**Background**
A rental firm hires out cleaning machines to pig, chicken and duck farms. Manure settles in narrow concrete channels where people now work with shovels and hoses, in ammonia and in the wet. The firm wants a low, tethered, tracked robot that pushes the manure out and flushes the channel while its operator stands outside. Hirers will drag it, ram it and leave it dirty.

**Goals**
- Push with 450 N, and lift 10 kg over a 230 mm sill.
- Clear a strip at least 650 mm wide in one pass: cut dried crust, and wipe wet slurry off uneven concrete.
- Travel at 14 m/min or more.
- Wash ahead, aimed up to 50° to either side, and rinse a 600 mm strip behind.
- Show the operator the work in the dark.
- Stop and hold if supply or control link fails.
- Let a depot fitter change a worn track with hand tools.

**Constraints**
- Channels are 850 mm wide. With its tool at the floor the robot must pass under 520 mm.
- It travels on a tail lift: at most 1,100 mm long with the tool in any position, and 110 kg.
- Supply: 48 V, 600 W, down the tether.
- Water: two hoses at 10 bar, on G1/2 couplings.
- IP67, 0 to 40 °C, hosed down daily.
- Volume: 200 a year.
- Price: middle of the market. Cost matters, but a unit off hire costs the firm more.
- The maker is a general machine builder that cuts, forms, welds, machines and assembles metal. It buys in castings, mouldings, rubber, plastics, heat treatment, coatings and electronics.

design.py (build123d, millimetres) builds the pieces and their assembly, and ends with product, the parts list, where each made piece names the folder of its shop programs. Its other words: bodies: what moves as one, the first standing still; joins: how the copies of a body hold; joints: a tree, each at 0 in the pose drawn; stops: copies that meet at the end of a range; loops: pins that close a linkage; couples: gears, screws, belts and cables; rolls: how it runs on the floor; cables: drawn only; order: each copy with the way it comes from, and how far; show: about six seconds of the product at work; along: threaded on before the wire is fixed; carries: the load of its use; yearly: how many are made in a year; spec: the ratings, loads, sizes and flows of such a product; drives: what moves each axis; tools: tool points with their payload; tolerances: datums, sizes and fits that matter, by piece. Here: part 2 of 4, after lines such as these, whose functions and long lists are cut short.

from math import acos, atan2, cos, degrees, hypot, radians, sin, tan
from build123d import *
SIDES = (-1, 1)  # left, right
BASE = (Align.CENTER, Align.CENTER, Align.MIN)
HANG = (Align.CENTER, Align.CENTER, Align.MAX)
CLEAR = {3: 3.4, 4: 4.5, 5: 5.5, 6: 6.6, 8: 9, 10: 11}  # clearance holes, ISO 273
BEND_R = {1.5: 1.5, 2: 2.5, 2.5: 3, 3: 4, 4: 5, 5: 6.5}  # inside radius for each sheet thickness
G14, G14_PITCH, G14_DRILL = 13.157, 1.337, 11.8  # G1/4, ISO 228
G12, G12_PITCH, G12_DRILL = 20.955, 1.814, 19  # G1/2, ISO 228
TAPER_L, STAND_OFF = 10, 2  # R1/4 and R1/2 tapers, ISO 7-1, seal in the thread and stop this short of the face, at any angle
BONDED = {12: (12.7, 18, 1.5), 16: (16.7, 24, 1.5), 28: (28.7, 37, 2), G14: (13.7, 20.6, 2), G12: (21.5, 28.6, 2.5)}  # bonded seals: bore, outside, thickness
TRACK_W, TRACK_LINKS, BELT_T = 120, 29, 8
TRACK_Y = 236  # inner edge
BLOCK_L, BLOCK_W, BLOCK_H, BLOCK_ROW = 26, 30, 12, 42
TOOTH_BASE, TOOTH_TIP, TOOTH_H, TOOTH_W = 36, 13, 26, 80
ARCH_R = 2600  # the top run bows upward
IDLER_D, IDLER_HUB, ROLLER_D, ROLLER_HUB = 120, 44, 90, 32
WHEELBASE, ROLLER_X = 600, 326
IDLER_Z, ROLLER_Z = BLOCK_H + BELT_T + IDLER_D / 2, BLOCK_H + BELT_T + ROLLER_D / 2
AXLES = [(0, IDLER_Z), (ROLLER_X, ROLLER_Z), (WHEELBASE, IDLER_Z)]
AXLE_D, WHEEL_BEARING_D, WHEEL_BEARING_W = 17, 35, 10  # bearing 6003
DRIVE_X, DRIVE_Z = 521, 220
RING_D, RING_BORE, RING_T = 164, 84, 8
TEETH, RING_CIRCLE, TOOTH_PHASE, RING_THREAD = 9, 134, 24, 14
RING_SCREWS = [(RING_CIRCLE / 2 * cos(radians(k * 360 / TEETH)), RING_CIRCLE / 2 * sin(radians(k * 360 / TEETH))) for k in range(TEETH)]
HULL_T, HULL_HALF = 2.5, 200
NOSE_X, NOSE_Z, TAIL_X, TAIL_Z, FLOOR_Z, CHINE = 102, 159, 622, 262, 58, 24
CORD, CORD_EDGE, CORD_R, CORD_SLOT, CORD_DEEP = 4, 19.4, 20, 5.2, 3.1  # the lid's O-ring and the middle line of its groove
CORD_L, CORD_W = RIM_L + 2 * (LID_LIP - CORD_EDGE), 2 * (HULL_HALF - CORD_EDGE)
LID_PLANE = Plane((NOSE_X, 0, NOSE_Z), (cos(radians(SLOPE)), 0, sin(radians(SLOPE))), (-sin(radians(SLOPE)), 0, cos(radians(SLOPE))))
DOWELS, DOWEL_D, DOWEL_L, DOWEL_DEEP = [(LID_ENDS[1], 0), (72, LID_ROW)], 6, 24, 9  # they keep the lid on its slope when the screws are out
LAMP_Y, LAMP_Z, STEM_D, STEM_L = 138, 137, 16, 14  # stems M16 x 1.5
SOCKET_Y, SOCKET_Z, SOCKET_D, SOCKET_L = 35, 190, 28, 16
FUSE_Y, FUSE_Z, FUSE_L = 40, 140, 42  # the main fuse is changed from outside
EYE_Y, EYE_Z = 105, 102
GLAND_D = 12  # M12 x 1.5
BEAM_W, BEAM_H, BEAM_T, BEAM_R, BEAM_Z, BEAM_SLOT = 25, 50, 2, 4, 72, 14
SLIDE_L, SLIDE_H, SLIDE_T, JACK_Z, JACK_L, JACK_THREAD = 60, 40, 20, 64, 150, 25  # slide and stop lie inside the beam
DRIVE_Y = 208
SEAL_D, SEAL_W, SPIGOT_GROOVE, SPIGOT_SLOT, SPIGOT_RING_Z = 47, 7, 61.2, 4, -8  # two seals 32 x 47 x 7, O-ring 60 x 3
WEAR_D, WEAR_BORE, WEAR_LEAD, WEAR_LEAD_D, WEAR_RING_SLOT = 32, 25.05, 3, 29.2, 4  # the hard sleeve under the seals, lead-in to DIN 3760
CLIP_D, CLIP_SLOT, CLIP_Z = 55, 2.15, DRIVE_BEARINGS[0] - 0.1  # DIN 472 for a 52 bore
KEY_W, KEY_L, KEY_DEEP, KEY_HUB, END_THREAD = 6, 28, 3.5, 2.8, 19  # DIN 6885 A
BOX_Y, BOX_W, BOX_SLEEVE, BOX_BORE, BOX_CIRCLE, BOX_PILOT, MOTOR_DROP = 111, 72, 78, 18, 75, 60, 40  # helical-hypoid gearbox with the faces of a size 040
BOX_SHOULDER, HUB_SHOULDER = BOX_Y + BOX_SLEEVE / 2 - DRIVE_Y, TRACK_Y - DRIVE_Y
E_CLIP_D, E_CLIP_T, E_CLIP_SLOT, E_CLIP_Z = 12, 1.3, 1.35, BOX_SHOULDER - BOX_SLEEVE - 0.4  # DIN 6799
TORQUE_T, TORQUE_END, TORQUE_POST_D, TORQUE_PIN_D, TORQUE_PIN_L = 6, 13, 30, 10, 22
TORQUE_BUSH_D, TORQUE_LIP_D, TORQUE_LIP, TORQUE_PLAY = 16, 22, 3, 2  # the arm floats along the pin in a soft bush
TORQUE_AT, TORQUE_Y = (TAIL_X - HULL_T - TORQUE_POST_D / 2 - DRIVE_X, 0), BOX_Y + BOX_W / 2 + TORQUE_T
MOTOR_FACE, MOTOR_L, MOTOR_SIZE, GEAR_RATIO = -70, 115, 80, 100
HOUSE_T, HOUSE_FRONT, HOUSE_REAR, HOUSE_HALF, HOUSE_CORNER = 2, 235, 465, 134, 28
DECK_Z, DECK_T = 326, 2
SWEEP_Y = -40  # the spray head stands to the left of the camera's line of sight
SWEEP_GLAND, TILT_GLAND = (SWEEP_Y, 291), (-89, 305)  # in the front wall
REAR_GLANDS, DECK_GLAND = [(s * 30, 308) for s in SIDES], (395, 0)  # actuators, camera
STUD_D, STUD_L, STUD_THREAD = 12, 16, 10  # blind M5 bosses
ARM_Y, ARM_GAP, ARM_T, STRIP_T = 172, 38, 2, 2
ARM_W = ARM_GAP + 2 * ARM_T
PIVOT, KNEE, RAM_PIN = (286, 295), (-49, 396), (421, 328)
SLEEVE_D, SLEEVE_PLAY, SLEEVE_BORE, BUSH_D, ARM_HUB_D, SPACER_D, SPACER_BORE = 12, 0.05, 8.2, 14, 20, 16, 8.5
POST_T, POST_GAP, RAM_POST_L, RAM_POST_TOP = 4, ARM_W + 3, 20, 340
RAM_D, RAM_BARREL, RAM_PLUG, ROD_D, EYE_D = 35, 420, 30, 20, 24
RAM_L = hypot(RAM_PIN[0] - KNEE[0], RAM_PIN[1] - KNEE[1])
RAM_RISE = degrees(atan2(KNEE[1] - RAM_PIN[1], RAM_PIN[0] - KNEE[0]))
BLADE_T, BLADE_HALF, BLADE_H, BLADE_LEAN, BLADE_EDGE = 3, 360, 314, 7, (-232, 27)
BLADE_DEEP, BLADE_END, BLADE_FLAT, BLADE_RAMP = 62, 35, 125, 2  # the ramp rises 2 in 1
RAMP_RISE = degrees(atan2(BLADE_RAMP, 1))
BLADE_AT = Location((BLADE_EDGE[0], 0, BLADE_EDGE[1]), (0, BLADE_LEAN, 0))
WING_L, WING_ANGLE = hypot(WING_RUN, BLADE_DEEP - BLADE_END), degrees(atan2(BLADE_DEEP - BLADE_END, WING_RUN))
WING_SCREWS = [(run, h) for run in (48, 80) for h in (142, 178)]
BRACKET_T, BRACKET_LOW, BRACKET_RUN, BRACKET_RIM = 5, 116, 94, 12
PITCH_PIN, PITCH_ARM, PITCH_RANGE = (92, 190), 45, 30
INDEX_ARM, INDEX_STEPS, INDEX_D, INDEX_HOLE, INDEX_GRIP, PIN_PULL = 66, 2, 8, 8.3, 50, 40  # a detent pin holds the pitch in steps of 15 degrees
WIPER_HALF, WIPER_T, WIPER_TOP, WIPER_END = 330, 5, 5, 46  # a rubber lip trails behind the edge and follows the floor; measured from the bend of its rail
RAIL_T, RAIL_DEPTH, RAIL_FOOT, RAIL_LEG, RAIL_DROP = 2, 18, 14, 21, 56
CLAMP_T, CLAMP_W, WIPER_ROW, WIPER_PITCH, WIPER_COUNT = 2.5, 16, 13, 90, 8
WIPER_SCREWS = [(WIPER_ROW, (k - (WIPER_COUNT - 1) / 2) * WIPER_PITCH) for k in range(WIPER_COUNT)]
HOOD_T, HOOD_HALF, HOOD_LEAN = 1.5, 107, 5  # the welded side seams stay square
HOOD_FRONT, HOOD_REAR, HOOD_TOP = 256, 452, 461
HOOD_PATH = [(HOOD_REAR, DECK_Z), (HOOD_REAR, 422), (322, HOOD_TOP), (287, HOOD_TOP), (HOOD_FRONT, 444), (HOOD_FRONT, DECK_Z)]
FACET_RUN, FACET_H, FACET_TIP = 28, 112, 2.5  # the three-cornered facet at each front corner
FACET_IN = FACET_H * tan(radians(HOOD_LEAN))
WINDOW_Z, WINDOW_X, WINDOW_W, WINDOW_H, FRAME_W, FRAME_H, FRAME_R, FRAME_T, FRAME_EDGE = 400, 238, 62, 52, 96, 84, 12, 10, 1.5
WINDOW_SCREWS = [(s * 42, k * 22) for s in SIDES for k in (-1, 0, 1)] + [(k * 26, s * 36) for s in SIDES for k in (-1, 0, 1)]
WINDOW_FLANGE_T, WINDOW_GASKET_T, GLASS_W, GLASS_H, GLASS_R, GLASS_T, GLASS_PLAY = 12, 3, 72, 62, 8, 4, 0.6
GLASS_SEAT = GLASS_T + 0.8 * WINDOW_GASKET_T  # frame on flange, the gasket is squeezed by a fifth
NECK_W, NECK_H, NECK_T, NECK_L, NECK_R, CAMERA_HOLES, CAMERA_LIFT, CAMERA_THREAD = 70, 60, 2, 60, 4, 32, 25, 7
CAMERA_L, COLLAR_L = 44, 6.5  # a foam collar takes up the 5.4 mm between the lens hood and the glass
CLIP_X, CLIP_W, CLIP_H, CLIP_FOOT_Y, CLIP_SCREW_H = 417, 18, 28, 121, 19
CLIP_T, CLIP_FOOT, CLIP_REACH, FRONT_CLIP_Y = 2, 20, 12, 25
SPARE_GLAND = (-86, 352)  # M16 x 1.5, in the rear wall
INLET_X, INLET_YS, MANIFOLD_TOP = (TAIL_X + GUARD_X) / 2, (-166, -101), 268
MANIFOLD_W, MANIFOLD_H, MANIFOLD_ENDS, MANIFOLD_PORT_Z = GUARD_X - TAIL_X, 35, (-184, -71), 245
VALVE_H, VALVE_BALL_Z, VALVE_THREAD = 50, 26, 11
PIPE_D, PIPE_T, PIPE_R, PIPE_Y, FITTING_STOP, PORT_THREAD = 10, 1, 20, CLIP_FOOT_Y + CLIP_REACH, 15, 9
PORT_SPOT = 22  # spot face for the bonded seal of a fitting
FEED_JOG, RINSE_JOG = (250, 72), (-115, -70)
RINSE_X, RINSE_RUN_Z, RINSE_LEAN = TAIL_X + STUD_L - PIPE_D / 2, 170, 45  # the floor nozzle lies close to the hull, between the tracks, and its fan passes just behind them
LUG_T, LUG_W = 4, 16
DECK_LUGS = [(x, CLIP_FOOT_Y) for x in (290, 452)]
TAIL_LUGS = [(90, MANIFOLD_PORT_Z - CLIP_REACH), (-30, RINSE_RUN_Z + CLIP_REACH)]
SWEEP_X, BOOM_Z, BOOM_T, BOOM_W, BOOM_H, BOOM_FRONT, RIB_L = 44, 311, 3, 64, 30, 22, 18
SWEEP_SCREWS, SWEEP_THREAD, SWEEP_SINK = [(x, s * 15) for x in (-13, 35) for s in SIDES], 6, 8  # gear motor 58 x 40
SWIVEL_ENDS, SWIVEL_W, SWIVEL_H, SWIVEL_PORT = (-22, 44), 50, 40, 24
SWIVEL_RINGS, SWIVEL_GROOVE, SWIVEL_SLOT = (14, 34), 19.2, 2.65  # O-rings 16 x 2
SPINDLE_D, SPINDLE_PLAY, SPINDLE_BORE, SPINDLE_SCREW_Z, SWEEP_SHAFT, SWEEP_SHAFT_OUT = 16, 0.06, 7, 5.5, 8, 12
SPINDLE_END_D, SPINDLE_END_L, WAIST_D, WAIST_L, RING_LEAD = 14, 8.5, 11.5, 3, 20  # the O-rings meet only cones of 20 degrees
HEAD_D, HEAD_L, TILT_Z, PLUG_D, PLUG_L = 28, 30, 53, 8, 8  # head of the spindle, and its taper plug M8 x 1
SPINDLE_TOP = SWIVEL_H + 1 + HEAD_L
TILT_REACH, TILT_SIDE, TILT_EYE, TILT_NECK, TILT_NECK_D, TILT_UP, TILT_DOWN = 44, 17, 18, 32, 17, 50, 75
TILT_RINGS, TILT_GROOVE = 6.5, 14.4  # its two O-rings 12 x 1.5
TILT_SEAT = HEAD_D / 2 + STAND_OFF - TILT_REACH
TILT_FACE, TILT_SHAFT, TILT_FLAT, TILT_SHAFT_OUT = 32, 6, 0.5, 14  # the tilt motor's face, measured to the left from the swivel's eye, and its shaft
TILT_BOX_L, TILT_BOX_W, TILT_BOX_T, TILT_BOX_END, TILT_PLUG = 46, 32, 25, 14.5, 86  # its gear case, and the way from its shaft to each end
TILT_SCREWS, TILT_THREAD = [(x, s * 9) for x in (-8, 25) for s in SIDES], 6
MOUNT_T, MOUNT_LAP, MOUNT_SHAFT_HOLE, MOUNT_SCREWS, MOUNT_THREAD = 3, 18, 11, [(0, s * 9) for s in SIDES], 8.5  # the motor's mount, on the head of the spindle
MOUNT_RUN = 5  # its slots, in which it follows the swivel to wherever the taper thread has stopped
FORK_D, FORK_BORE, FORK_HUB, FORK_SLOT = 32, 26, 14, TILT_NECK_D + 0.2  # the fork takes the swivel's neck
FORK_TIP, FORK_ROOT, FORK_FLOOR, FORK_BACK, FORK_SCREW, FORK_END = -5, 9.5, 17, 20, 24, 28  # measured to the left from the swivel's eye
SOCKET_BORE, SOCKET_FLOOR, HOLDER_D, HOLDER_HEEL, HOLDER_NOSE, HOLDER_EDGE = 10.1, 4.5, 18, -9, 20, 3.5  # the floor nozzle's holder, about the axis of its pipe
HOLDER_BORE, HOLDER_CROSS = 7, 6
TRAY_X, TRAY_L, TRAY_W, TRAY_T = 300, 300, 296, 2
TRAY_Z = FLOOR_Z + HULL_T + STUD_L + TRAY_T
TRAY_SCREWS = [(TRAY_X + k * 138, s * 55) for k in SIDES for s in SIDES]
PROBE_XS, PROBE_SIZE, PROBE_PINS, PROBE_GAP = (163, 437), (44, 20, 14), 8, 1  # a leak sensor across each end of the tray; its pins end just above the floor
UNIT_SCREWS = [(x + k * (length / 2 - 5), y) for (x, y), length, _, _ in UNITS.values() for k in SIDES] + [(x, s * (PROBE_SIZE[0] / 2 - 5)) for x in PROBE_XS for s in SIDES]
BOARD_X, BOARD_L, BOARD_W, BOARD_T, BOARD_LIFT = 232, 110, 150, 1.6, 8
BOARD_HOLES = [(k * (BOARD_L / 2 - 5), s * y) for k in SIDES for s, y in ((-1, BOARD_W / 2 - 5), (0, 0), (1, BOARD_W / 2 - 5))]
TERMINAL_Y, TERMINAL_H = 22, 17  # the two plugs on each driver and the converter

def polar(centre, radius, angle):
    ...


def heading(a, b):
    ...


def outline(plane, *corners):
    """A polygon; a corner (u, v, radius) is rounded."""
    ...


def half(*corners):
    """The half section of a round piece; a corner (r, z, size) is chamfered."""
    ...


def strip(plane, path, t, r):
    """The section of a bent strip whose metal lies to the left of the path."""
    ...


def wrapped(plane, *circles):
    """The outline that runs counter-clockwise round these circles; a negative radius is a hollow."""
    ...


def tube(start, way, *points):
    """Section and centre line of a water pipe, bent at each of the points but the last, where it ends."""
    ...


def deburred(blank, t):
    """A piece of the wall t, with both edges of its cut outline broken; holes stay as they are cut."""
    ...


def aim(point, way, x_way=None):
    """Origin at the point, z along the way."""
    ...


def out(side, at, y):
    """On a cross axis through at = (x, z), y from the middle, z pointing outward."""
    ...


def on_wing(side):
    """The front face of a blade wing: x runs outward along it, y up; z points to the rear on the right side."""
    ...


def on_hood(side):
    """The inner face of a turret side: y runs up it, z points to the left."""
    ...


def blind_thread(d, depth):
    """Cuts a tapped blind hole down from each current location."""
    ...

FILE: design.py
# Blade

def make_blade():
    """Top flange, middle of the back and ramp in one sheet; the wings close the gaps between them."""
    r, back, far = BEND_R[BLADE_T], BLADE_DEEP + BLADE_T, BLADE_HALF - BLADE_T
    foot = polar((0, 0), BLADE_T, RAMP_RISE - 90)
    ramp_l = (back - foot[0]) / cos(radians(RAMP_RISE))
    ramp_flat, ramp_end = ramp_l - (r + BLADE_T) * tan(radians(45 - RAMP_RISE / 2)), (BLADE_END - foot[0]) / cos(radians(RAMP_RISE))
    ramp = Plane((0, 0, 0), (cos(radians(RAMP_RISE)), 0, sin(radians(RAMP_RISE))), (-sin(radians(RAMP_RISE)), 0, cos(radians(RAMP_RISE))))
    with BuildPart() as blade:
        extrude(strip(Plane.XZ, [foot, polar(foot, ramp_l, RAMP_RISE), (back, BLADE_H), (0, BLADE_H)], BLADE_T, r), BLADE_FLAT, both=True)
        for s in SIDES:
            clip = BLADE_FLAT + r / tan(radians(WING_ANGLE))
            extrude(outline(Plane.XY.offset(BLADE_H), (0, s * BLADE_FLAT), (BLADE_DEEP - r, s * BLADE_FLAT), (BLADE_DEEP - r, s * clip), (BLADE_END, s * far), (0, s * far)), BLADE_T, dir=(0, 0, -1))
            start = min(ramp_flat, (BLADE_DEEP - foot[0]) / cos(radians(RAMP_RISE)))
            extrude(outline(ramp, (0, s * BLADE_FLAT), (start, s * BLADE_FLAT), (ramp_end, s * far), (0, s * far)), BLADE_T, dir=-ramp.z_dir)
    return blade.part


def ramp_under(depth):
    """Height of the ramp's underside at this depth."""
    return BLADE_RAMP * depth - BLADE_T * hypot(1, BLADE_RAMP)


def make_blade_wing():
    with BuildPart() as wing:
        extrude(outline(Plane.XY, (0, ramp_under(BLADE_DEEP)), (WING_L - 0.4, ramp_under(BLADE_END)), (WING_L - 0.4, BLADE_H), (0, BLADE_H)), BLADE_T, dir=(0, 0, 1))
        with Locations(*WING_SCREWS):
            Hole(CLEAR[6] / 2)
    return wing.part


def blade_cheek_blank():
    rear, foot = BLADE_END + BLADE_T, polar((0, 0), BLADE_T, RAMP_RISE - 90)
    with BuildPart() as cheek:
        extrude(outline(Plane.XZ, (0, 0), foot, (rear, ramp_under(rear)), (rear, BLADE_H), (0, BLADE_H)), BLADE_T, dir=(0, -1, 0))
    return cheek.part


def make_blade_cheek():
    return deburred(blade_cheek_blank(), BLADE_T)


def on_rail():
    """The rear face of the wiper rail's leg: x runs down it from the bend, z points out of it."""
    return Location((RAIL_DEPTH, 0, ramp_under(RAIL_DEPTH)), (0, RAIL_DROP, 0)) * Pos(0, 0, RAIL_T)


def wiper_rail_blank():
    """Its foot is welded behind the ramp."""
    bend = (RAIL_DEPTH, ramp_under(RAIL_DEPTH))
    with BuildPart() as rail:
        extrude(strip(Plane.XZ, [polar(bend, RAIL_FOOT, RAMP_RISE), bend, polar(bend, RAIL_LEG, -RAIL_DROP)], RAIL_T, BEND_R[RAIL_T]), WIPER_HALF, both=True)
        with Locations(on_rail()), Locations(*WIPER_SCREWS):
            Hole(CLEAR[5] / 2, RAIL_T)
    return rail.part


def make_wiper_rail():
    return deburred(wiper_rail_blank(), RAIL_T)


def wiper_strip(top, end, t):
    with BuildPart() as part:
        with Locations((top, 0)):
            Box(end - top, 2 * WIPER_HALF, t, align=(Align.MIN, Align.CENTER, Align.MIN))
        with Locations(*WIPER_SCREWS):
            Hole(CLEAR[5] / 2)
    return part.part


def make_wiper():
    return wiper_strip(WIPER_TOP, WIPER_END, WIPER_T)


def wiper_clamp_blank():
    return wiper_strip(WIPER_TOP, WIPER_TOP + CLAMP_W, CLAMP_T)


def make_wiper_clamp():
    return deburred(wiper_clamp_blank(), CLAMP_T)


def make_right_blade_bracket():
    """Screwed to a wing. A pin through one of three holes holds the pitch, and a bolt in the curved slot clamps the leg to the arm."""
    wing, leg_y, top = on_wing(1).offset(BLADE_T), ARM_Y - ARM_W / 2 - BRACKET_T, PITCH_PIN[1] + INDEX_ARM + BRACKET_RIM
    heel, toe = [wing.from_local_coords((run, 0)) for run in ((leg_y - wing.origin.Y) / cos(radians(WING_ANGLE)), BRACKET_RUN)]
    slot = [polar(PITCH_PIN, PITCH_ARM, 90 - k * PITCH_RANGE) for k in (0, 0.5, 1)]
    holes = [polar(PITCH_PIN, INDEX_ARM, 90 - k * PITCH_RANGE / INDEX_STEPS) for k in range(INDEX_STEPS + 1)]
    root, foot = (PITCH_PIN[0], BRACKET_LOW), polar(holes[-1], BRACKET_RIM, -15)
    with BuildPart() as bracket:
        extrude(strip(Plane.XY.offset(BRACKET_LOW), [(toe.X, toe.Y), (heel.X, leg_y), (foot[0] + 1, leg_y)], BRACKET_T, BEND_R[BRACKET_T]), top - BRACKET_LOW, dir=(0, 0, 1))
        with BuildSketch(Plane.XZ):
            with BuildLine():
                Polyline((PITCH_PIN[0], top), (0, top), (0, BRACKET_LOW), root, foot)
                CenterArc(holes[-1], BRACKET_RIM, -15, 105 - PITCH_RANGE)
                CenterArc(PITCH_PIN, INDEX_ARM + BRACKET_RIM, 90 - PITCH_RANGE, PITCH_RANGE)
            make_face()
            with Locations(PITCH_PIN):
                Circle(4.2, mode=Mode.SUBTRACT)
            with Locations(*holes):
                Circle(INDEX_HOLE / 2, mode=Mode.SUBTRACT)
            SlotArc(Edge.make_three_point_arc(*slot), 8.4, mode=Mode.SUBTRACT)
        extrude(amount=-BLADE_HALF, mode=Mode.INTERSECT)
        with Locations(*[wing.offset(BRACKET_T) * Pos(*p) for p in WING_SCREWS]):
            Hole(CLEAR[6] / 2, BRACKET_T)
    return bracket.part


def make_left_blade_bracket():
    with BuildPart() as bracket:
        add(make_right_blade_bracket())
        mirror(about=Plane.XZ, mode=Mode.REPLACE)
    return bracket.part


# Camera turret

def make_turret_hood():
    narrow = HOOD_HALF - (HOOD_TOP - DECK_Z) * tan(radians(HOOD_LEAN))
    with BuildPart() as hood:
        extrude(strip(Plane.XZ, HOOD_PATH, HOOD_T, BEND_R[HOOD_T]), HOOD_HALF, both=True)
        extrude(outline(Plane.YZ, (-HOOD_HALF, DECK_Z), (HOOD_HALF, DECK_Z), (narrow, HOOD_TOP), (-narrow, HOOD_TOP)), HOOD_REAR + 1, dir=(1, 0, 0), mode=Mode.INTERSECT)
        with BuildSketch(Plane.YZ.offset(HOOD_FRONT)):
            with Locations((0, WINDOW_Z)):
                RectangleRounded(NECK_W + 0.2, NECK_H + 0.2, NECK_R)
            with Locations(*[(s * (HOOD_HALF - FACET_IN / 2), DECK_Z + FACET_H / 2) for s in SIDES]):
                Rectangle(FACET_IN, FACET_H)
        extrude(amount=HOOD_T, mode=Mode.SUBTRACT)
        with Locations(*[aim((HOOD_FRONT, s * FRONT_CLIP_Y, DECK_Z + CLIP_SCREW_H), (-1, 0, 0)) for s in SIDES]):
            Hole(CLEAR[5] / 2, HOOD_T)
        with Locations(aim((HOOD_REAR, *SPARE_GLAND), (1, 0, 0))):
            Hole(STEM_D / 2 + 0.2, HOOD_T)
    return hood.part


def make_turret_side():
    *path, brow, foot = [(x, (z - DECK_Z) / cos(radians(HOOD_LEAN))) for x, z in HOOD_PATH[:-1] + [(HOOD_FRONT, DECK_Z + FACET_H), (HOOD_FRONT + FACET_RUN, DECK_Z)]]
    with BuildPart() as side:
        extrude(outline(Plane.XY, path[0], *[(*p, BEND_R[HOOD_T] + HOOD_T) for p in path[1:]], brow, foot), HOOD_T, dir=(0, 0, 1))
        with Locations((CLIP_X, CLIP_SCREW_H)):
            Hole(CLEAR[5] / 2)
    return side.part


def make_turret_corner():
    """Welded in between the front of the hood and a side."""
    width = hypot(FACET_RUN, FACET_IN)
    height = FACET_H * (1 - FACET_TIP / width)
    with BuildPart() as facet:
        extrude(outline(Plane.XY, (0, 0), (width, 0), (FACET_TIP, height), (0, height)), HOOD_T, dir=(0, 0, 1))
    return facet.part


def make_turret_clip():
    face = on_hood(1).offset(-HOOD_T)
    top = face.from_local_coords((0, CLIP_H))
    heel = top.Y + (top.Z - DECK_Z) * tan(radians(HOOD_LEAN))
    with BuildPart() as clip:
        extrude(strip(Plane.YZ, [(top.Y, top.Z), (heel, DECK_Z), (heel + CLIP_FOOT, DECK_Z)], CLIP_T, BEND_R[CLIP_T]), CLIP_W / 2, both=True)
        with Locations(face * Pos(0, CLIP_SCREW_H), (0, CLIP_FOOT_Y, DECK_Z)):
            Hole(CLEAR[5] / 2, CLIP_T)
    return clip.part


def make_front_clip():
    with BuildPart() as clip:
        extrude(strip(Plane.XZ, [(-CLIP_FOOT, 0), (0, 0), (0, CLIP_H)], CLIP_T, BEND_R[CLIP_T]), CLIP_W / 2, both=True)
        with Locations(Plane.YZ * Pos(0, CLIP_SCREW_H), (-CLIP_REACH, 0)):
            Hole(CLEAR[5] / 2, CLIP_T)
    return clip.part


def make_camera_neck():
    with BuildPart() as neck:
        with BuildSketch():
            RectangleRounded(NECK_W, NECK_H, NECK_R)
            RectangleRounded(NECK_W - 2 * NECK_T, NECK_H - 2 * NECK_T, NECK_R - NECK_T, mode=Mode.SUBTRACT)
        extrude(amount=NECK_L)
    return neck.part


def make_camera_back():
    with BuildPart() as back:
        with BuildSketch():
            RectangleRounded(NECK_W, NECK_H, NECK_R)
        extrude(amount=-WINDOW_FLANGE_T)
        Hole(GLAND_D / 2)  # tapped M12 x 1.5
        with GridLocations(CAMERA_HOLES, CAMERA_HOLES, 2, 2):
            blind_thread(3, CAMERA_THREAD)
    return back.part


def window_sketch(hole):
    """The outline, opening and screw holes that flange and frame share."""
    with BuildSketch() as sketch:
        RectangleRounded(FRAME_W, FRAME_H, FRAME_R)
        RectangleRounded(WINDOW_W, WINDOW_H, 6, mode=Mode.SUBTRACT)
        with Locations(*WINDOW_SCREWS):
            Circle(hole / 2, mode=Mode.SUBTRACT)
    return sketch.sketch


def make_window_flange():
    with BuildPart() as flange:
        extrude(window_sketch(4), WINDOW_FLANGE_T)  # tapped M4
    return flange.part


def make_window_gasket():
    with BuildPart() as gasket:
        with BuildSketch():
            RectangleRounded(GLASS_W, GLASS_H, GLASS_R)
            RectangleRounded(WINDOW_W, WINDOW_H, 6, mode=Mode.SUBTRACT)
        extrude(amount=WINDOW_GASKET_T)
    return gasket.part


def make_window_frame():
    with BuildPart() as frame:
        extrude(window_sketch(CLEAR[4]), FRAME_T)
        chamfer(frame.faces().sort_by(Axis.Z)[-1].outer_wire().edges(), FRAME_EDGE)
        with BuildSketch():
            RectangleRounded(GLASS_W + GLASS_PLAY, GLASS_H + GLASS_PLAY, GLASS_R)
        extrude(amount=GLASS_SEAT, mode=Mode.SUBTRACT)
    return frame.part


# Water

def port(d, core, depth):
    """Cuts a tapped pipe port down from each current location."""
    add(Solid.revolve(half((0, 0), (d / 2, 0), (d / 2, -depth), (core / 2, -depth), (core / 2, -depth - 3), (0, -depth - 3 - core / 2 / tan(radians(70)))).face(), 360, Axis.Z), mode=Mode.SUBTRACT)


def fitting_port():
    """A G1/4 port, spot faced as deep as its bonded seal is thick."""
    port(G14, G14_DRILL, PORT_THREAD + 2)
    add(Solid.make_cylinder(PORT_SPOT / 2, BONDED[G14][2], Plane.XY.offset(-BONDED[G14][2])), mode=Mode.SUBTRACT)


def make_manifold():
    """Welded in between hull and guard. Two separate ways: the left inlet to the floor nozzle, the right one to the spray head."""
    low = MANIFOLD_TOP - MANIFOLD_H
    with BuildPart() as block:
        with Locations((0, MANIFOLD_ENDS[0], low)):
            Box(MANIFOLD_W, MANIFOLD_ENDS[1] - MANIFOLD_ENDS[0], MANIFOLD_H, align=(Align.CENTER, Align.MIN, Align.MIN))
        with Locations(*[(0, y, MANIFOLD_TOP) for y in INLET_YS]):
            port(G12, G12_DRILL, VALVE_THREAD + 2)
            Hole(4, MANIFOLD_TOP - MANIFOLD_PORT_Z + 4)
        with Locations(aim((0, INLET_YS[0], low), (0, 0, -1))):
            fitting_port()
        with Locations(aim((0, MANIFOLD_ENDS[1], MANIFOLD_PORT_Z), (0, 1, 0))):
            fitting_port()
            Hole(3.5, MANIFOLD_ENDS[1] - INLET_YS[1])
    return block.part


def make_swivel_block():
    with BuildPart() as block:
        with Locations((SWIVEL_ENDS[0], 0)):
            Box(SWIVEL_ENDS[1] - SWIVEL_ENDS[0], SWIVEL_W, SWIVEL_H, align=(Align.MIN, Align.CENTER, Align.MIN))
        with Locations((0, 0, SWIVEL_H)):
            CounterSinkHole(SPINDLE_D / 2, SPINDLE_D / 2 + 1, counter_sink_angle=90)
        with Locations(*[(0, 0, z) for z in SWIVEL_RINGS]):
            Cylinder(SWIVEL_GROOVE / 2, SWIVEL_SLOT, mode=Mode.SUBTRACT)
        with Locations(*[(*p, SWIVEL_H) for p in SWEEP_SCREWS]):
            CounterBoreHole(CLEAR[4] / 2, 4, SWEEP_SINK)
        with Locations(aim((0, SWIVEL_W / 2, SWIVEL_PORT), (0, 1, 0))):
            fitting_port()
            Hole(3, SWIVEL_W / 2)
        with Locations(aim((SWIVEL_ENDS[0], 0, SPINDLE_SCREW_Z), (-1, 0, 0))):
            Hole(2.5, -SWIVEL_ENDS[0])  # lets the key reach the set screw, and a leak run off
    return block.part


def spindle_waist(d):
    """The water's way round the spindle, turned down to d between two cones."""
    r = (SPINDLE_D - SPINDLE_PLAY) / 2
    ends = WAIST_L / 2 + (r - WAIST_D / 2) / tan(radians(RING_LEAD))
    floor = ends - (r - d / 2) / tan(radians(RING_LEAD))
    return [(r, SWIVEL_PORT - ends), (d / 2, SWIVEL_PORT - floor), (d / 2, SWIVEL_PORT + floor), (r, SWIVEL_PORT + ends)]


def make_spray_spindle():
    """Its set screw lies in a thinner end and its cross hole in the waist, so that no edge touches the O-rings."""
    r, end, bore, head = (SPINDLE_D - SPINDLE_PLAY) / 2, SPINDLE_END_D / 2, SPINDLE_BORE / 2, SPINDLE_TOP - HEAD_L
    lead, plug = SPINDLE_END_L + (r - end) / tan(radians(RING_LEAD)), SPINDLE_TOP - PLUG_L - 1.5
    with BuildPart() as spindle:
        revolve(half((SWEEP_SHAFT / 2, 0.5), (end, 0.5, 0.8), (end, SPINDLE_END_L), (r, lead), *spindle_waist(WAIST_D), (r, head), (HEAD_D / 2, head, 0.5), (HEAD_D / 2, SPINDLE_TOP, 1),
                     (PLUG_D / 2, SPINDLE_TOP), (PLUG_D / 2, plug), (bore, plug), (bore, SWIVEL_PORT - 3), (0, SWIVEL_PORT - 4.3), (0, SWEEP_SHAFT_OUT + 2.9), (SWEEP_SHAFT / 2, SWEEP_SHAFT_OUT + 1.5)), Axis.Z)
        with Locations(Plane.YZ * Pos(0, SWIVEL_PORT)):
            Hole(2.5)
        with Locations(aim((-end, 0, SPINDLE_SCREW_Z), (-1, 0, 0))):
            Hole(2, end)  # tapped M4
        with Locations(aim((-HEAD_D / 2, 0, TILT_Z), (-1, 0, 0))):
            port(G14, G14_DRILL, PORT_THREAD + 1)
        with Locations(*[(*p, SPINDLE_TOP) for p in MOUNT_SCREWS]):
            blind_thread(4, MOUNT_THREAD)
    return spindle.part


def on_mount():
    """The face of the tilt motor, from the foot of the spindle: x runs to the rear, z along its shaft to the swivel."""
    return aim((-TILT_REACH, -TILT_SIDE - TILT_FACE, TILT_Z), (0, 1, 0))


def make_tilt_mount():
    """Screwed onto the spindle, it carries the tilt motor round with it. Its leg is cut away to pass over the swivel block."""
    r, side, top = HEAD_D / 2, -TILT_SIDE - TILT_FACE, SPINDLE_TOP + MOUNT_T
    front, low, lap = -TILT_REACH - TILT_BOX_END, TILT_Z - TILT_BOX_W / 2, side + MOUNT_LAP
    with BuildPart() as mount:
        extrude(strip(Plane.YZ.offset(front), [(r, top), (side, top), (side, low)], MOUNT_T, BEND_R[MOUNT_T]), r - front, dir=(1, 0, 0))
        extrude(outline(Plane.XY, (front, side), (r, side), (r, r, 6), (-r, r, 6), (-r, lap, 10), (front, lap, 3)), top, dir=(0, 0, 1), mode=Mode.INTERSECT)
        extrude(outline(Plane.XZ, (front, top), (front, low, 3), (front + TILT_BOX_L, low, 6), (r, TILT_Z, 6), (r, top)), -side, both=True, mode=Mode.INTERSECT)
        with BuildSketch(Plane.XY.offset(SPINDLE_TOP)):
            SlotCenterToCenter(MOUNT_RUN, CLEAR[PLUG_D])
            with Locations(*MOUNT_SCREWS):
                SlotCenterToCenter(MOUNT_RUN, CLEAR[4])
        extrude(amount=MOUNT_T, mode=Mode.SUBTRACT)
        with Locations(on_mount() * Pos(0, 0, MOUNT_T)):
            Hole(MOUNT_SHAFT_HOLE / 2, MOUNT_T)
            with Locations(*TILT_SCREWS):
                Hole(CLEAR[3] / 2, MOUNT_T)
    return mount.part


def make_tilt_fork():
    """Sits on the flat of the tilt motor's shaft and turns the swivel's eye by its neck; its slot forgives a shaft that is out of line."""
    r, bore, hub, shaft = FORK_D / 2, FORK_BORE / 2, FORK_HUB / 2, TILT_SHAFT / 2
    with BuildPart() as fork:
        revolve(half((bore, FORK_TIP, 0.5), (r, FORK_TIP, 0.5), (r, FORK_BACK, 0.5), (hub, FORK_BACK), (hub, FORK_END, 0.5), (shaft, FORK_END, 0.4), (shaft, FORK_FLOOR), (bore, FORK_FLOOR)), Axis.Z)
        with Locations((0, 0, FORK_ROOT)):
            Box(FORK_D, FORK_SLOT, FORK_ROOT - FORK_TIP, align=HANG, mode=Mode.SUBTRACT)
        with Locations(aim((0, hub, FORK_SCREW), (0, 1, 0))):
            Hole(2, hub)  # tapped M4
    return fork.part


RINSE_WAY = (sin(radians(RINSE_LEAN)), 0, -cos(radians(RINSE_LEAN)))
TILT_WAY = (-cos(radians(TILT_UP)), 0, sin(radians(TILT_UP)))
TILT_AT = Vector(SWEEP_X - TILT_REACH, SWEEP_Y - TILT_SIDE, BOOM_Z + TILT_Z)
FEED_ROUTE = [Vector(INLET_X, MANIFOLD_ENDS[1] + FITTING_STOP, MANIFOLD_PORT_Z), Vector(INLET_X, PIPE_Y, MANIFOLD_PORT_Z), Vector(INLET_X, PIPE_Y, BOOM_Z + SWIVEL_PORT),
              Vector(FEED_JOG[0], PIPE_Y, BOOM_Z + SWIVEL_PORT), Vector(SWEEP_X, FEED_JOG[1], BOOM_Z + SWIVEL_PORT), Vector(SWEEP_X, SWEEP_Y + SWIVEL_W / 2 + FITTING_STOP, BOOM_Z + SWIVEL_PORT)]
RINSE_ROUTE = [Vector(INLET_X, INLET_YS[0], MANIFOLD_TOP - MANIFOLD_H - FITTING_STOP)]

RINSE_ROUTE += [Vector(x, y, RINSE_RUN_Z) for x, y in ((INLET_X, INLET_YS[0]), (INLET_X, RINSE_JOG[0]), (RINSE_X, RINSE_JOG[1]), (RINSE_X, -SOCKET_FLOOR))]
RINSE_AT = Vector(RINSE_X, 0, RINSE_RUN_Z)


def water_pipe(route):
    with BuildPart() as pipe:
        sweep(*tube(route[0], route[1] - route[0], *route[1:]))
    return pipe.part


def make_feed_pipe():
    return water_pipe(FEED_ROUTE)


def make_rinse_pipe():
    return water_pipe(RINSE_ROUTE)


def make_pipe_lug():
    """Welded under a pipe, and screwed down beside it."""
    with BuildPart() as lug:
        extrude(outline(Plane.XY, *[(s * LUG_W / 2, y, 3) for s, y in ((-1, -LUG_W / 2), (1, -LUG_W / 2), (1, CLIP_REACH + PIPE_D / 2), (-1, CLIP_REACH + PIPE_D / 2))]), LUG_T, dir=(0, 0, 1))
        Hole(3.25)
    return lug.part


def make_nozzle_holder():
    """An elbow: the pipe is welded into its side."""
    r = HOLDER_D / 2
    with BuildPart() as holder:
        revolve(half((0, HOLDER_HEEL), (r, HOLDER_HEEL, HOLDER_EDGE), (r, HOLDER_NOSE, 0.5), (0, HOLDER_NOSE)), Axis.Z)
        with Locations((0, 0, HOLDER_NOSE)):
            port(G14, G14_DRILL, PORT_THREAD + 1)
            Hole(HOLDER_BORE / 2, HOLDER_NOSE + HOLDER_BORE / 2)
        with Locations(aim((-r, 0, 0), (-1, 0, 0))):
            CounterBoreHole(HOLDER_CROSS / 2, SOCKET_BORE / 2, r - SOCKET_FLOOR, r)
    return holder.part


# Electrics

def make_tray():
    with BuildPart() as tray:
        with BuildSketch():
            with Locations((TRAY_X, 0)):
                RectangleRounded(TRAY_L, TRAY_W, 10)
            with Locations(*TRAY_SCREWS):
                Circle(CLEAR[5] / 2 + 0.5, mode=Mode.SUBTRACT)
            with Locations(*UNIT_SCREWS):
                Circle(2.7, mode=Mode.SUBTRACT)  # clinch nuts M4
            with Locations(*[(BOARD_X + x, y) for x, y in BOARD_HOLES]):
                Circle(2.1, mode=Mode.SUBTRACT)  # clinch standoffs M3
            with Locations(*[(x, 0) for x in PROBE_XS]):
                SlotCenterToCenter(PROBE_PINS, 10, rotation=90, mode=Mode.SUBTRACT)  # for the pins of the leak sensors
        extrude(amount=-TRAY_T)
    return tray.part


def make_control_board():
    with BuildPart() as board:
        with BuildSketch():
            Rectangle(BOARD_L, BOARD_W)
            with Locations(*BOARD_HOLES):
                Circle(1.6, mode=Mode.SUBTRACT)
        extrude(amount=BOARD_T)
    return board.part


# Bought units

def make_track():
    """Corded rubber belt: three rows of blocks outside, a row of drive teeth inside."""
    front, rear, top = (*AXLES[0], IDLER_D / 2), (*AXLES[2], IDLER_D / 2), (DRIVE_X, DRIVE_Z, RING_D / 2)
    reach, a, b = hypot(top[0] - front[0], top[1] - front[1]), ARCH_R - front[2], ARCH_R - top[2]
    arch = (*polar(front, a, heading(front, top) - degrees(acos((a * a + reach * reach - b * b) / (2 * a * reach)))), ARCH_R)
    inside, cords, outside = [wrapped(Plane.XZ, *[(x, z, r + lift) for x, z, r in (front, rear, top, arch)]) for lift in (0, BELT_T / 2, BELT_T)]
    line = cords.wire()
    first = polar(top, top[2] + BELT_T / 2, TOOTH_PHASE + 180 / TEETH)
    start = line.param_at_point((first[0], 0, first[1]))
    links = []
    for k in range(TRACK_LINKS):
        at, way = line @ ((start + k / TRACK_LINKS) % 1), line % ((start + k / TRACK_LINKS) % 1)
        normal = Vector(way.Z, 0, -way.X)
        links.append(Plane(at, way, normal if normal.dot(at - Vector(ROLLER_X, 0, 1.5 * IDLER_Z)) > 0 else -normal))
    with BuildPart() as link:
        with BuildSketch():
            with GridLocations(1, BLOCK_ROW, 1, 3):
                RectangleRounded(BLOCK_L, BLOCK_W, 4)
        extrude(amount=BELT_T / 2 + BLOCK_H)
        extrude(outline(Plane.XZ, (-TOOTH_BASE / 2, -1), (-TOOTH_BASE / 2, -BELT_T / 2), (-TOOTH_TIP / 2, -BELT_T / 2 - TOOTH_H, 2), (TOOTH_TIP / 2, -BELT_T / 2 - TOOTH_H, 2),
                        (TOOTH_BASE / 2, -BELT_T / 2), (TOOTH_BASE / 2, -1)), TOOTH_W / 2, both=True)
    with BuildPart() as track:
        extrude(outside, TRACK_W / 2, both=True)
        extrude(inside, TRACK_W / 2, both=True, mode=Mode.SUBTRACT)
        with Locations(*links):
            add(link.part)
        with Locations(*[p * Pos(0, k * BLOCK_ROW, BELT_T / 2 + BLOCK_H) for p in links if p.origin.Z > IDLER_Z / 2 for k in (-1, 0, 1)]):
            Cylinder(1.5, 3, align=BASE)  # moulding pips
        with Locations((WHEELBASE / 2, 0)):
            Box(2 * WHEELBASE, TRACK_W, BLOCK_H, align=HANG, mode=Mode.SUBTRACT)  # the blocks flatten where they meet the floor
    return track.part


def make_gearbox():
    with BuildPart() as case:
        extrude(outline(Plane.XZ, (-50, -71, 4), (50, -71, 4), (50, 50, 8), (-50, 50, 8)), BOX_W / 2, both=True)
        with Locations(Plane.XZ):
            Cylinder(BOX_PILOT / 2, BOX_W + 5)
        with Locations(Plane.YZ.offset(MOTOR_FACE) * Pos(0, -MOTOR_DROP)):
            Cylinder(MOTOR_SIZE / 2, 7, align=BASE)
            Cylinder(25, 25, align=BASE)
            Cylinder(8.6, 112, align=BASE, mode=Mode.SUBTRACT)
        with Locations(Plane.XZ):
            Cylinder(34, 30, mode=Mode.SUBTRACT)
            Hole(15.05)
        with Locations(*[out(s, (0, 0), BOX_W / 2) for s in SIDES]), PolarLocations(BOX_CIRCLE / 2, 4, 45):
            Hole(3, 10)
    return case.part


def make_crown_wheel():
    """With the hollow output shaft."""
    with BuildPart() as wheel:
        Cylinder(15, BOX_SLEEVE)
        Cylinder(31, 20)
        Hole(BOX_BORE / 2)
        Box(BOX_BORE / 2 + KEY_HUB, KEY_W, BOX_SLEEVE, align=(Align.MIN, Align.CENTER, Align.CENTER), mode=Mode.SUBTRACT)
    return wheel.part


def make_motor_stator():
    with BuildPart() as stator:
        with BuildSketch():
            RectangleRounded(MOTOR_SIZE, MOTOR_SIZE, 14)
        extrude(amount=MOTOR_L - 20)
        Cylinder(MOTOR_SIZE / 2 - 2, MOTOR_L, align=BASE)  # cap over the brake and the Hall sensors
        Cylinder(8.55, MOTOR_L - 10, align=BASE, mode=Mode.SUBTRACT)
        with Locations((0, 0, 14)):
            Cylinder(21.5, 44, align=BASE, mode=Mode.SUBTRACT)
    return stator.part


def make_motor_rotor():
    with BuildPart() as rotor:
        revolve(half((0, -111), (8.5, -111), (8.5, 16), (21, 16), (21, 56), (8.5, 56), (8.5, MOTOR_L - 11), (0, MOTOR_L - 11)), Axis.Z)
    return rotor.part


def make_actuator_barrel():
    with BuildPart() as barrel:
        revolve(half((0, -RAM_PLUG), (5, -RAM_PLUG, 1), (5, 0), (10, 0), (10, 13), (RAM_D / 2, 13, 2), (RAM_D / 2, RAM_BARREL, 2), (ROD_D / 2 + 0.05, RAM_BARREL), (ROD_D / 2 + 0.05, 190), (0, 190)), Axis.Z)
        with Locations(Plane.XZ):
            Cylinder(EYE_D / 2, ARM_GAP - 1)
            Hole(SLEEVE_D / 2 + 0.02)
    return barrel.part


def make_actuator_rod():
    with BuildPart() as rod:
        Cylinder(ROD_D / 2, RAM_L - 235, align=HANG)
        with Locations(Plane.XZ):
            Cylinder(EYE_D / 2, ARM_GAP - 1)
            Hole(SLEEVE_D / 2 + 0.02)
    return rod.part


def make_sweep_motor():
    with BuildPart() as motor:
        with BuildSketch():
            with Locations((11, 0)):
                RectangleRounded(58, 40, 4)
        extrude(amount=-33)
        Cylinder(6.5, 1, align=BASE)
        with Locations(Plane.YZ.offset(40) * Pos(0, -17)):
            Cylinder(16, 75, align=BASE)
            Cylinder(5, 88, align=BASE)  # plug
        with Locations((0, 0, 1)):
            Hole(SWEEP_SHAFT / 2 + 0.03, 27)
        with Locations(*SWEEP_SCREWS):
            Hole(2, SWEEP_THREAD)
    return motor.part


def make_sweep_shaft():
    with BuildPart() as shaft:
        with Locations((0, 0, BOOM_T + SWEEP_SHAFT_OUT)):
            Cylinder(SWEEP_SHAFT / 2 - 0.01, 40, align=HANG)
            with Locations((-SWEEP_SHAFT / 2, 0)):
                Box(2, SWEEP_SHAFT, SWEEP_SHAFT_OUT, align=HANG, mode=Mode.SUBTRACT)
    return shaft.part


def make_tilt_motor():
    rear = TILT_BOX_L - TILT_BOX_END
    with BuildPart() as motor:
        with BuildSketch():
            with Locations((rear - TILT_BOX_L / 2, 0)):
                RectangleRounded(TILT_BOX_L, TILT_BOX_W, 3)
        extrude(amount=-TILT_BOX_T)
        Cylinder(5, 1, align=BASE)
        with Locations(Plane.YZ.offset(rear) * Pos(0, -TILT_BOX_T / 2)):
            Cylinder(12.2, 43, align=BASE)
            Cylinder(5, TILT_PLUG - rear, align=BASE)  # plug
        with Locations((0, 0, 1)):
            Hole(TILT_SHAFT / 2 + 0.03, 22)
        with Locations(*TILT_SCREWS):
            Hole(1.5, TILT_THREAD)
    return motor.part


def make_tilt_shaft():
    """Its flat looks along y."""
    with BuildPart() as shaft:
        with Locations((0, 0, TILT_FACE - TILT_SHAFT_OUT)):
            Cylinder(TILT_SHAFT / 2 - 0.01, TILT_SHAFT_OUT + 20, align=BASE)
            with Locations((0, TILT_SHAFT / 2)):
                Box(TILT_SHAFT, 2 * TILT_FLAT, TILT_SHAFT_OUT - 2, align=BASE, mode=Mode.SUBTRACT)
    return shaft.part


def hexagon(flats, z, height):
    with BuildPart() as prism:
        revolve(half((0, z), (0.58 * flats, z, 0.06 * flats), (0.58 * flats, z + height, 0.06 * flats), (0, z + height)), Axis.Z)
        with BuildSketch(Plane.XY.offset(z)):
            RegularPolygon(flats / 2, 6, major_radius=False)
        extrude(amount=height, mode=Mode.INTERSECT)
    return prism.part


def shank(d, length):
    return half((0, -length), (d / 2, -length, min(0.12 * d, 0.6)), (d / 2, 0), (0, 0))


def make_valve_body():
    with BuildPart() as body:
        revolve(shank(G12, VALVE_THREAD), Axis.Z)
        Cylinder(12, VALVE_H, align=BASE)
        add([hexagon(25, 0, 8), hexagon(27, VALVE_H - 11, 11)])
        with Locations(Plane.XZ * Pos(0, VALVE_BALL_Z)):
            Cylinder(6, 17, align=BASE)
            Cylinder(2.6, 17, align=BASE, mode=Mode.SUBTRACT)
            Sphere(8.1, mode=Mode.SUBTRACT)
        Hole(5)
        with Locations((0, 0, VALVE_H)):
            Hole(G12 / 2, VALVE_THREAD + 1)
    return body.part


def make_valve_handle():
    with BuildPart() as handle:
        Sphere(8)
        Hole(5)
        with Locations(Plane.XZ.offset(6)):
            Cylinder(2.5, 13, align=BASE)
        with Locations(Plane.XZ.offset(17.3)):
            Cylinder(7, 8, align=BASE)
        extrude(outline(Plane.YZ, (-19, -23, 3), (-19, 23, 3), (-32, 23, 5), (-25, 0, 8), (-32, -23, 5)), 2.5, both=True)
    return handle.part


def make_coupling_body():
    with BuildPart() as body:
        revolve(shank(G12, VALVE_THREAD), Axis.Z)
        add(hexagon(27, 0, 50))
        revolve(half((0, 0), (11, 0), (11, 92), (12, 92), (12, 96), (0, 96)), Axis.Z)
        Hole(5)
        with Locations((0, 0, 96)):
            Hole(8, 24)
    return body.part


def make_coupling_sleeve():
    with BuildPart() as collar:
        revolve(half((11, 50), (14, 50, 1), (14, 60), (12.5, 60), (12.5, 68), (14.5, 68, 1), (14.5, 80), (13.5, 80), (13.5, 90), (15.5, 90, 1), (15.5, 98, 1), (12, 98), (12, 92), (11, 92)), Axis.Z)
        with Locations(out(-1, (0, 73), 14.5)):
            Hole(2.5, 2)  # for the ball of the sleeve's lock
    return collar.part


def make_pipe_fitting():
    with BuildPart() as fitting:
        revolve(shank(G14, PORT_THREAD), Axis.Z)
        Cylinder(8, 26, align=BASE)
        add([hexagon(19, 0, 7), hexagon(19, 12, 14)])
        Hole(3.5)
        with Locations((0, 0, 26)):
            Hole(PIPE_D / 2, 26 - FITTING_STOP)
    return fitting.part


def make_tilt_joint():
    """The stem and hollow bolt of the nozzle's swivel, about the middle of its eye; z is the way out of the spindle's port."""
    with BuildPart() as joint:
        with Locations((0, TILT_SIDE, TILT_SEAT)):
            add(Solid.revolve(shank(G14, TAPER_L).face(), 360, Axis.Z))
            add(hexagon(17, 0, 8))
            Cylinder(7, -TILT_SEAT, align=BASE)
        with Locations(Plane.XZ):
            add(Solid.revolve(half((0, -TILT_SIDE - 10), (10, -TILT_SIDE - 10, 1), (10, -TILT_EYE / 2), (6, -TILT_EYE / 2), (6, TILT_EYE / 2), (0, TILT_EYE / 2)).face(), 360, Axis.Z))
            add(hexagon(17, TILT_EYE / 2, 7))  # the end nut, tight on its shoulder
        with Locations(Plane.XZ.offset(3)):
            Cylinder(3, TILT_SIDE + 6, align=HANG, mode=Mode.SUBTRACT)
        with Locations((0, TILT_SIDE, 0)):
            Cylinder(3, TILT_REACH, align=HANG, mode=Mode.SUBTRACT)
        Cylinder(2.5, 12, mode=Mode.SUBTRACT)
    return joint.part


def make_tilt_eye():
    """Turns on the hollow bolt, and carries the nozzle."""
    with BuildPart() as eye:
        Cylinder(TILT_NECK_D / 2, TILT_NECK, align=BASE)
        with Locations(Plane.XZ):
            Cylinder(12, TILT_EYE - 0.1)
            Hole(6.03)
            with Locations(*[(0, 0, s * TILT_RINGS) for s in SIDES]):
                Cylinder(TILT_GROOVE / 2, 2, mode=Mode.SUBTRACT)
            Cylinder(9, 7, mode=Mode.SUBTRACT)
        with Locations((0, 0, TILT_NECK)):
            Hole(G14 / 2, PORT_THREAD + 1)
            Hole(3, TILT_NECK)
    return eye.part


def make_fan_nozzle():
    with BuildPart() as nozzle:
        revolve(shank(G14, TAPER_L), Axis.Z)
        add(hexagon(17, 0, 6))
        revolve(half((0, 6), (16, 6, 1), (16, 14, 1), (12, 14), (12, 9), (6, 9), (6, 13, 2), (0, 13)), Axis.Z)  # the tip lies inside a guard ring
        with Locations((0, 0, 9)):
            Cylinder(3, 9 + TAPER_L, align=HANG, mode=Mode.SUBTRACT)
        Hole(1.2)
        with Locations((0, 0, 13)):
            Box(12, 1.6, 4, mode=Mode.SUBTRACT)
    return nozzle.part


def make_lamp_body():
    with BuildPart() as body:
        revolve(shank(STEM_D, STEM_L), Axis.Z)
        revolve(half((0, 0), (20, 0), (20, 7), (22, 7, 0.5), (22, 12, 0.5), (20.5, 12), (20.5, 14), (22, 14, 0.5), (22, 20, 1.5), (15, 20), (15, 19), (16, 19), (16, 14), (0, 14)), Axis.Z)
    return body.part


def make_lamp_lens():
    with BuildPart() as lens:
        revolve(half((0, 14), (16, 14), (16, 19), (0, 19)), Axis.Z)
    return lens.part


def make_gland():
    with BuildPart() as gland:
        revolve(shank(GLAND_D, 10), Axis.Z)
        add([hexagon(17, 0, 4), hexagon(15, 6, 8)])
        revolve(half((0, 0), (6.5, 0), (6.5, 18, 2), (0, 18)), Axis.Z)
        Hole(3.25)
    return gland.part


def make_spare_gland():
    """Closed by its blanking plug."""
    with BuildPart() as gland:
        revolve(shank(STEM_D, STEM_L), Axis.Z)
        add([hexagon(22, 0, 5), hexagon(20, 11, 10)])
        revolve(half((0, 0), (9, 0), (9, 26, 3), (5, 26), (5, 28, 0.5), (0, 28)), Axis.Z)
    return gland.part


def make_vent():
    with BuildPart() as vent:
        revolve(shank(GLAND_D, 10), Axis.Z)
        add(hexagon(17, 0, 4))
        revolve(half((0, 4), (7.5, 4), (7.5, 8, 1.5), (0, 8)), Axis.Z)
    return vent.part


def make_socket():
    with BuildPart() as socket:
        revolve(shank(SOCKET_D, SOCKET_L), Axis.Z)
        revolve(half((0, 0), (19, 0), (19, 4, 1), (15, 4), (15, 22, 1), (12, 22), (12, 8), (0, 8)), Axis.Z)
        with Locations((0, 0, 8)):
            with PolarLocations(7, 8):
                Cylinder(1.2, 10, align=BASE)
            with Locations((11.5, 0)):
                Box(3, 2, 14, align=BASE)  # key
    return socket.part


def make_fuse_holder():
    with BuildPart() as holder:
        revolve(half((0, -FUSE_L), (6.5, -FUSE_L, 0.5), (6.5, -STEM_L), (STEM_D / 2, -STEM_L, 0.6), (STEM_D / 2, 0), (12.5, 0), (12.5, 4, 0.5), (9, 4), (9, 5), (11, 5), (11, 18, 1.5), (0, 18)), Axis.Z)
        with Locations((0, 0, 12)), PolarLocations(11.5, 12):
            Cylinder(1.2, 14, mode=Mode.SUBTRACT)  # grip of the cap
    return holder.part


def make_eye_bolt():
    with BuildPart() as eye:
        revolve(shank(8, 13), Axis.Z)
        Cylinder(10, 6, align=BASE)
        with Locations(Plane.XZ * Pos(0, 18)):
            Torus(14, 4)
    return eye.part


def make_camera():
    with BuildPart() as camera:
        Box(38, 38, 1.6, align=BASE)
        Box(18, 18, 12, align=BASE)
        revolve(half((0, 12), (7, 12), (7, 30), (19, 30), (19, 31.6), (10, 31.6), (10, CAMERA_L), (8, CAMERA_L), (8, 38), (0, 39)), Axis.Z)  # lens, lamp board and hood
        with Locations((0, 0, 31.6)), PolarLocations(15, 12):
            Cylinder(2.5, 7, align=BASE)
        with GridLocations(CAMERA_HOLES, CAMERA_HOLES, 2, 2):
            Hole(1.7)
    return camera.part


def make_camera_pillar():
    with BuildPart() as standoff:
        revolve(shank(3, 6), Axis.Z)
        add(hexagon(5.5, 0, CAMERA_LIFT))
        with Locations((0, 0, CAMERA_LIFT)):
            Hole(1.5, 6)
    return standoff.part


def make_window_glass():
    with BuildPart() as glass:
        with BuildSketch():
            RectangleRounded(GLASS_W, GLASS_H, GLASS_R)
        extrude(amount=GLASS_T)
    return glass.part


def make_lid_ring():
    """It lies against the inner wall of its groove."""
    play = CORD_SLOT - CORD
    path = RectangleRounded(CORD_L - play, CORD_W - play, CORD_R - play / 2).wire()
    with BuildPart() as cord:
        with BuildSketch(Plane(path @ 0, z_dir=path % 0)):
            Circle(CORD / 2)
        sweep(path=path)
    return cord.part


def tray_unit(length, width, height, ribs=0, plugs=False):
    """A cased electrical unit with a screw ear at each end."""
    with BuildPart() as unit:
        Box(length, width, 3, align=BASE)
        Box(length - 22, width, height, align=BASE)
        with GridLocations(length - 10, 1, 2, 1):
            Hole(CLEAR[4] / 2)
        if ribs:
            with Locations((0, 0, height)), GridLocations((length - 22) / (ribs + 1), 1, ribs, 1):
                Box(4, width, 12, mode=Mode.SUBTRACT)
        if plugs:
            with Locations(*[(5.5 - length / 2, s * TERMINAL_Y) for s in SIDES]):
                Box(9, 28, TERMINAL_H, align=BASE)
    return unit.part


def make_leak_sensor():
    with BuildPart() as sensor:
        add(tray_unit(*PROBE_SIZE))
        with GridLocations(PROBE_PINS, 1, 2, 1):
            Cylinder(1, TRAY_Z - FLOOR_Z - HULL_T - PROBE_GAP, align=HANG)
    return sensor.part


def make_torque_bush():
    bore, r, lip = TORQUE_PIN_D / 2, TORQUE_BUSH_D / 2, TORQUE_LIP_D / 2
    with BuildPart() as bush:
        revolve(half((bore, -TORQUE_T - TORQUE_LIP), (r, -TORQUE_T - TORQUE_LIP, 0.8), (r, 0), (lip, 0), (lip, TORQUE_LIP), (bore, TORQUE_LIP, 1)), Axis.Z)
    return bush.part


# Standard parts

def ring(bore, d, width):
    with BuildPart() as part:
        Cylinder(d / 2, width, align=BASE)
        Hole(bore / 2)
    return part.part


def inner_ring(bore, land, width):
    with BuildPart() as part:
        revolve(half((bore / 2, 0, 0.3), (land / 2, 0), (land / 2, width), (bore / 2, width, 0.3)), Axis.Z)
    return part.part


def outer_ring(land, d, width):
    """With its two seals, which reach in to the inner ring."""
    race = 0.44 * d
    with BuildPart() as part:
        revolve(half((d / 2, 0, 0.3), (d / 2, width, 0.3), (race, width), (race, width - 0.7), (land / 2 + 0.1, width - 0.7), (land / 2 + 0.1, 0.7), (race, 0.7), (race, 0)), Axis.Z)
    return part.part


def socket_screw(d, length, button=False):
    head, high, key = {3: (5.7, 1.65, 2), 5: (9.5, 2.75, 3), 6: (10.5, 3.3, 4), 8: (14, 4.4, 5)}[d] if button else {4: (7, 4, 3), 5: (8.5, 5, 4), 6: (10, 6, 5), 8: (13, 8, 6), 10: (16, 10, 8)}[d]
    with BuildPart() as screw:
        revolve(shank(d, length), Axis.Z)
        revolve(outline(Plane.XZ, (0, 0), (head / 2, 0), (head / 2, high, 0.85 * high if button else 0.1 * d), (0, high)), Axis.Z)
        with BuildSketch(Plane.XY.offset(high)):
            RegularPolygon(key / 2, 6, major_radius=False)
        extrude(amount=-0.55 * high, mode=Mode.SUBTRACT)
    return screw.part


def nut(d, flats, height, collar=0):
    with BuildPart() as part:
        add(hexagon(flats, 0, height))
        if collar:
            revolve(half((0, height), (0.47 * flats, height), (0.47 * flats, height + collar, 0.5), (0, height + collar)), Axis.Z)
        Hole(d / 2)
    return part.part


def make_jack_screw():
    with BuildPart() as screw:
        revolve(shank(10, JACK_L), Axis.Z)
        add(hexagon(16, 0, 6.4))
    return screw.part


def set_screw(d, length):
    with BuildPart() as screw:
        revolve(shank(d, length), Axis.Z)
        with BuildSketch():
            RegularPolygon(d / 4, 6, major_radius=False)
        extrude(amount=-0.375 * d, mode=Mode.SUBTRACT)
    return screw.part


def make_dowel():
    with BuildPart() as dowel:
        revolve(half((0, 0), (DOWEL_D / 2, 0, 0.6), (DOWEL_D / 2, DOWEL_L, 0.6), (0, DOWEL_L)), Axis.Z)
    return dowel.part


def make_index_pin():
    """With its pull ring; the sprung ball near its tip is drawn pressed in."""
    with BuildPart() as pin:
        revolve(half((0, -INDEX_GRIP - 8.5), (INDEX_D / 2, -INDEX_GRIP - 8.5, 1.2), (INDEX_D / 2, 0), (6, 0, 0.3), (6, 2.5, 0.3), (0, 2.5)), Axis.Z)
        Box(4, 7, 11.5, align=BASE)
        with Locations(Plane.XZ * Pos(0, 20)):
            Torus(11.6, 0.9)
    return pin.part


def make_e_clip():
    """Its mouth looks along x."""
    with BuildPart() as clip:
        with BuildSketch():
            Circle(11.5)
            Circle(E_CLIP_D / 2, mode=Mode.SUBTRACT)
            Polygon((0, -5.2), (5, -5.2), (12, -7), (12, 7), (5, 5.2), (0, 5.2), align=None, mode=Mode.SUBTRACT)
        extrude(amount=E_CLIP_T)
    return clip.part


def make_clinch_nut():
    with BuildPart() as part:
        revolve(half((2, -0.9), (2.7, -0.9), (2.7, 0), (3.95, 0), (3.95, 2), (2, 2)), Axis.Z)
    return part.part


def make_bush():
    with BuildPart() as bush:
        revolve(half((SLEEVE_D / 2, -8), (BUSH_D / 2, -8, 0.4), (BUSH_D / 2, 0), (10, 0), (10, 1), (SLEEVE_D / 2, 1)), Axis.Z)
    return bush.part


def make_key():
    with BuildPart() as key:
        with BuildSketch(Plane.YZ):
            SlotOverall(KEY_L, KEY_W, rotation=90)
        extrude(amount=KEY_W)
    return key.part


def make_shaft_seal():
    r = WEAR_D / 2
    with BuildPart() as seal:
        revolve(half((SEAL_D / 2, 0, 0.5), (SEAL_D / 2, SEAL_W, 0.5), (21, SEAL_W), (21, 2), (r + 2.2, 2), (r + 2.2, 6.6), (r + 1.6, 6.6),
                     (r, 5), (r + 1.4, 2), (r, 0.7), (r, 0.3), (r + 1.5, 0)), Axis.Z)
    return seal.part


def make_circlip():
    with BuildPart() as clip:
        with BuildSketch():
            Circle(CLIP_D / 2)
            with Locations((0, -0.9)):
                Circle(CLIP_D / 2 - 3.8, mode=Mode.SUBTRACT)
            with Locations((-6.3, -23.2), (6.3, -23.2)):
                Circle(3)
                Circle(1.25, mode=Mode.SUBTRACT)
            Rectangle(7.6, CLIP_D, align=(Align.CENTER, Align.MAX), mode=Mode.SUBTRACT)
        extrude(amount=2)
    return clip.part


def o_ring(bore, cord):
    with BuildPart() as part:
        Torus((bore + cord) / 2, cord / 2)
    return part.part


if __name__ == "__main__":
    LID = Location(LID_PLANE)
    DRIVE = (DRIVE_X, DRIVE_Z)
    flip, up = Rot(180, 0, 0), lambda z: Pos(0, 0, z)
    beams = [Pos(0, s * (HULL_HALF + BEAM_W / 2), 0) for s in SIDES]
    bosses = [out(s, DRIVE, DRIVE_Y) for s in SIDES]
    shafts = [place * Rot(0, 0, -s * TOOTH_PHASE) for s, place in zip(SIDES, bosses)]
    motors = [aim((DRIVE_X + MOTOR_FACE, s * BOX_Y, DRIVE_Z - MOTOR_DROP), (-1, 0, 0)) for s in SIDES]
    torque_at = (DRIVE_X + TORQUE_AT[0], DRIVE_Z + TORQUE_AT[1])
    teeth = [place * Pos(*p, HUB_SHOULDER) for place in shafts for p in RING_SCREWS]
    wheels = [out(s, at, TRACK_Y) for s in SIDES for at in AXLES]
    races = [place * Pos(0, 0, z) for place in wheels for z in (0, TRACK_W - WHEEL_BEARING_W)]
    rams = [aim((RAM_PIN[0], s * ARM_Y, RAM_PIN[1]), (-cos(radians(RAM_RISE)), 0, sin(radians(RAM_RISE))), (sin(radians(RAM_RISE)), 0, cos(radians(RAM_RISE)))) for s in SIDES]
    arm_in, arm_out, post_in, post_out = ARM_Y - ARM_W / 2, ARM_Y + ARM_W / 2, ARM_Y - POST_GAP / 2 - POST_T, ARM_Y + POST_GAP / 2 + POST_T
    wings = [BLADE_AT * Location(on_wing(s).offset(BLADE_T * (s - 1) / 2)) for s in SIDES]
    wing_faces = [BLADE_AT * Location(on_wing(s)) * Pos(*p) * Rot(90 * (s + 1), 0, 0) for s in SIDES for p in WING_SCREWS]
    window, camera_back = [aim((x, 0, WINDOW_Z), (-1, 0, 0)) for x in (WINDOW_X, WINDOW_X + WINDOW_FLANGE_T + NECK_L)]
    camera_posts = [camera_back * Pos(a * CAMERA_HOLES / 2, b * CAMERA_HOLES / 2) for a in SIDES for b in SIDES]
    clip_holes = [Location(on_hood(s)) * Pos(CLIP_X, CLIP_SCREW_H) * Rot(90 * (s + 1), 0, 0) for s in SIDES]
    front_holes = [aim((HOOD_FRONT + HOOD_T, s * FRONT_CLIP_Y, DECK_Z + CLIP_SCREW_H), (-1, 0, 0)) for s in SIDES]
    spare = aim((HOOD_REAR, *SPARE_GLAND), (1, 0, 0))
    glands = [aim((HOUSE_REAR, *p), (1, 0, 0)) for p in REAR_GLANDS] + [Pos(*DECK_GLAND, DECK_Z)]
    glands += [aim((HOUSE_FRONT, *p), (-1, 0, 0)) for p in (SWEEP_GLAND, TILT_GLAND)] + [camera_back * Pos(0, 0, -WINDOW_FLANGE_T) * Rot(180, 0, 0)]
    lugs = [Pos(*p, DECK_Z) for p in DECK_LUGS] + [aim((TAIL_X + STUD_L, *p), (1, 0, 0), (0, -s, 0)) for p, s in zip(TAIL_LUGS, SIDES)]
    eye_boss = aim((TAIL_X, EYE_Y, EYE_Z), (1, 0, 0))
    lamps = [aim((NOSE_X, s * LAMP_Y, LAMP_Z), (-1, 0, 0)) for s in SIDES]
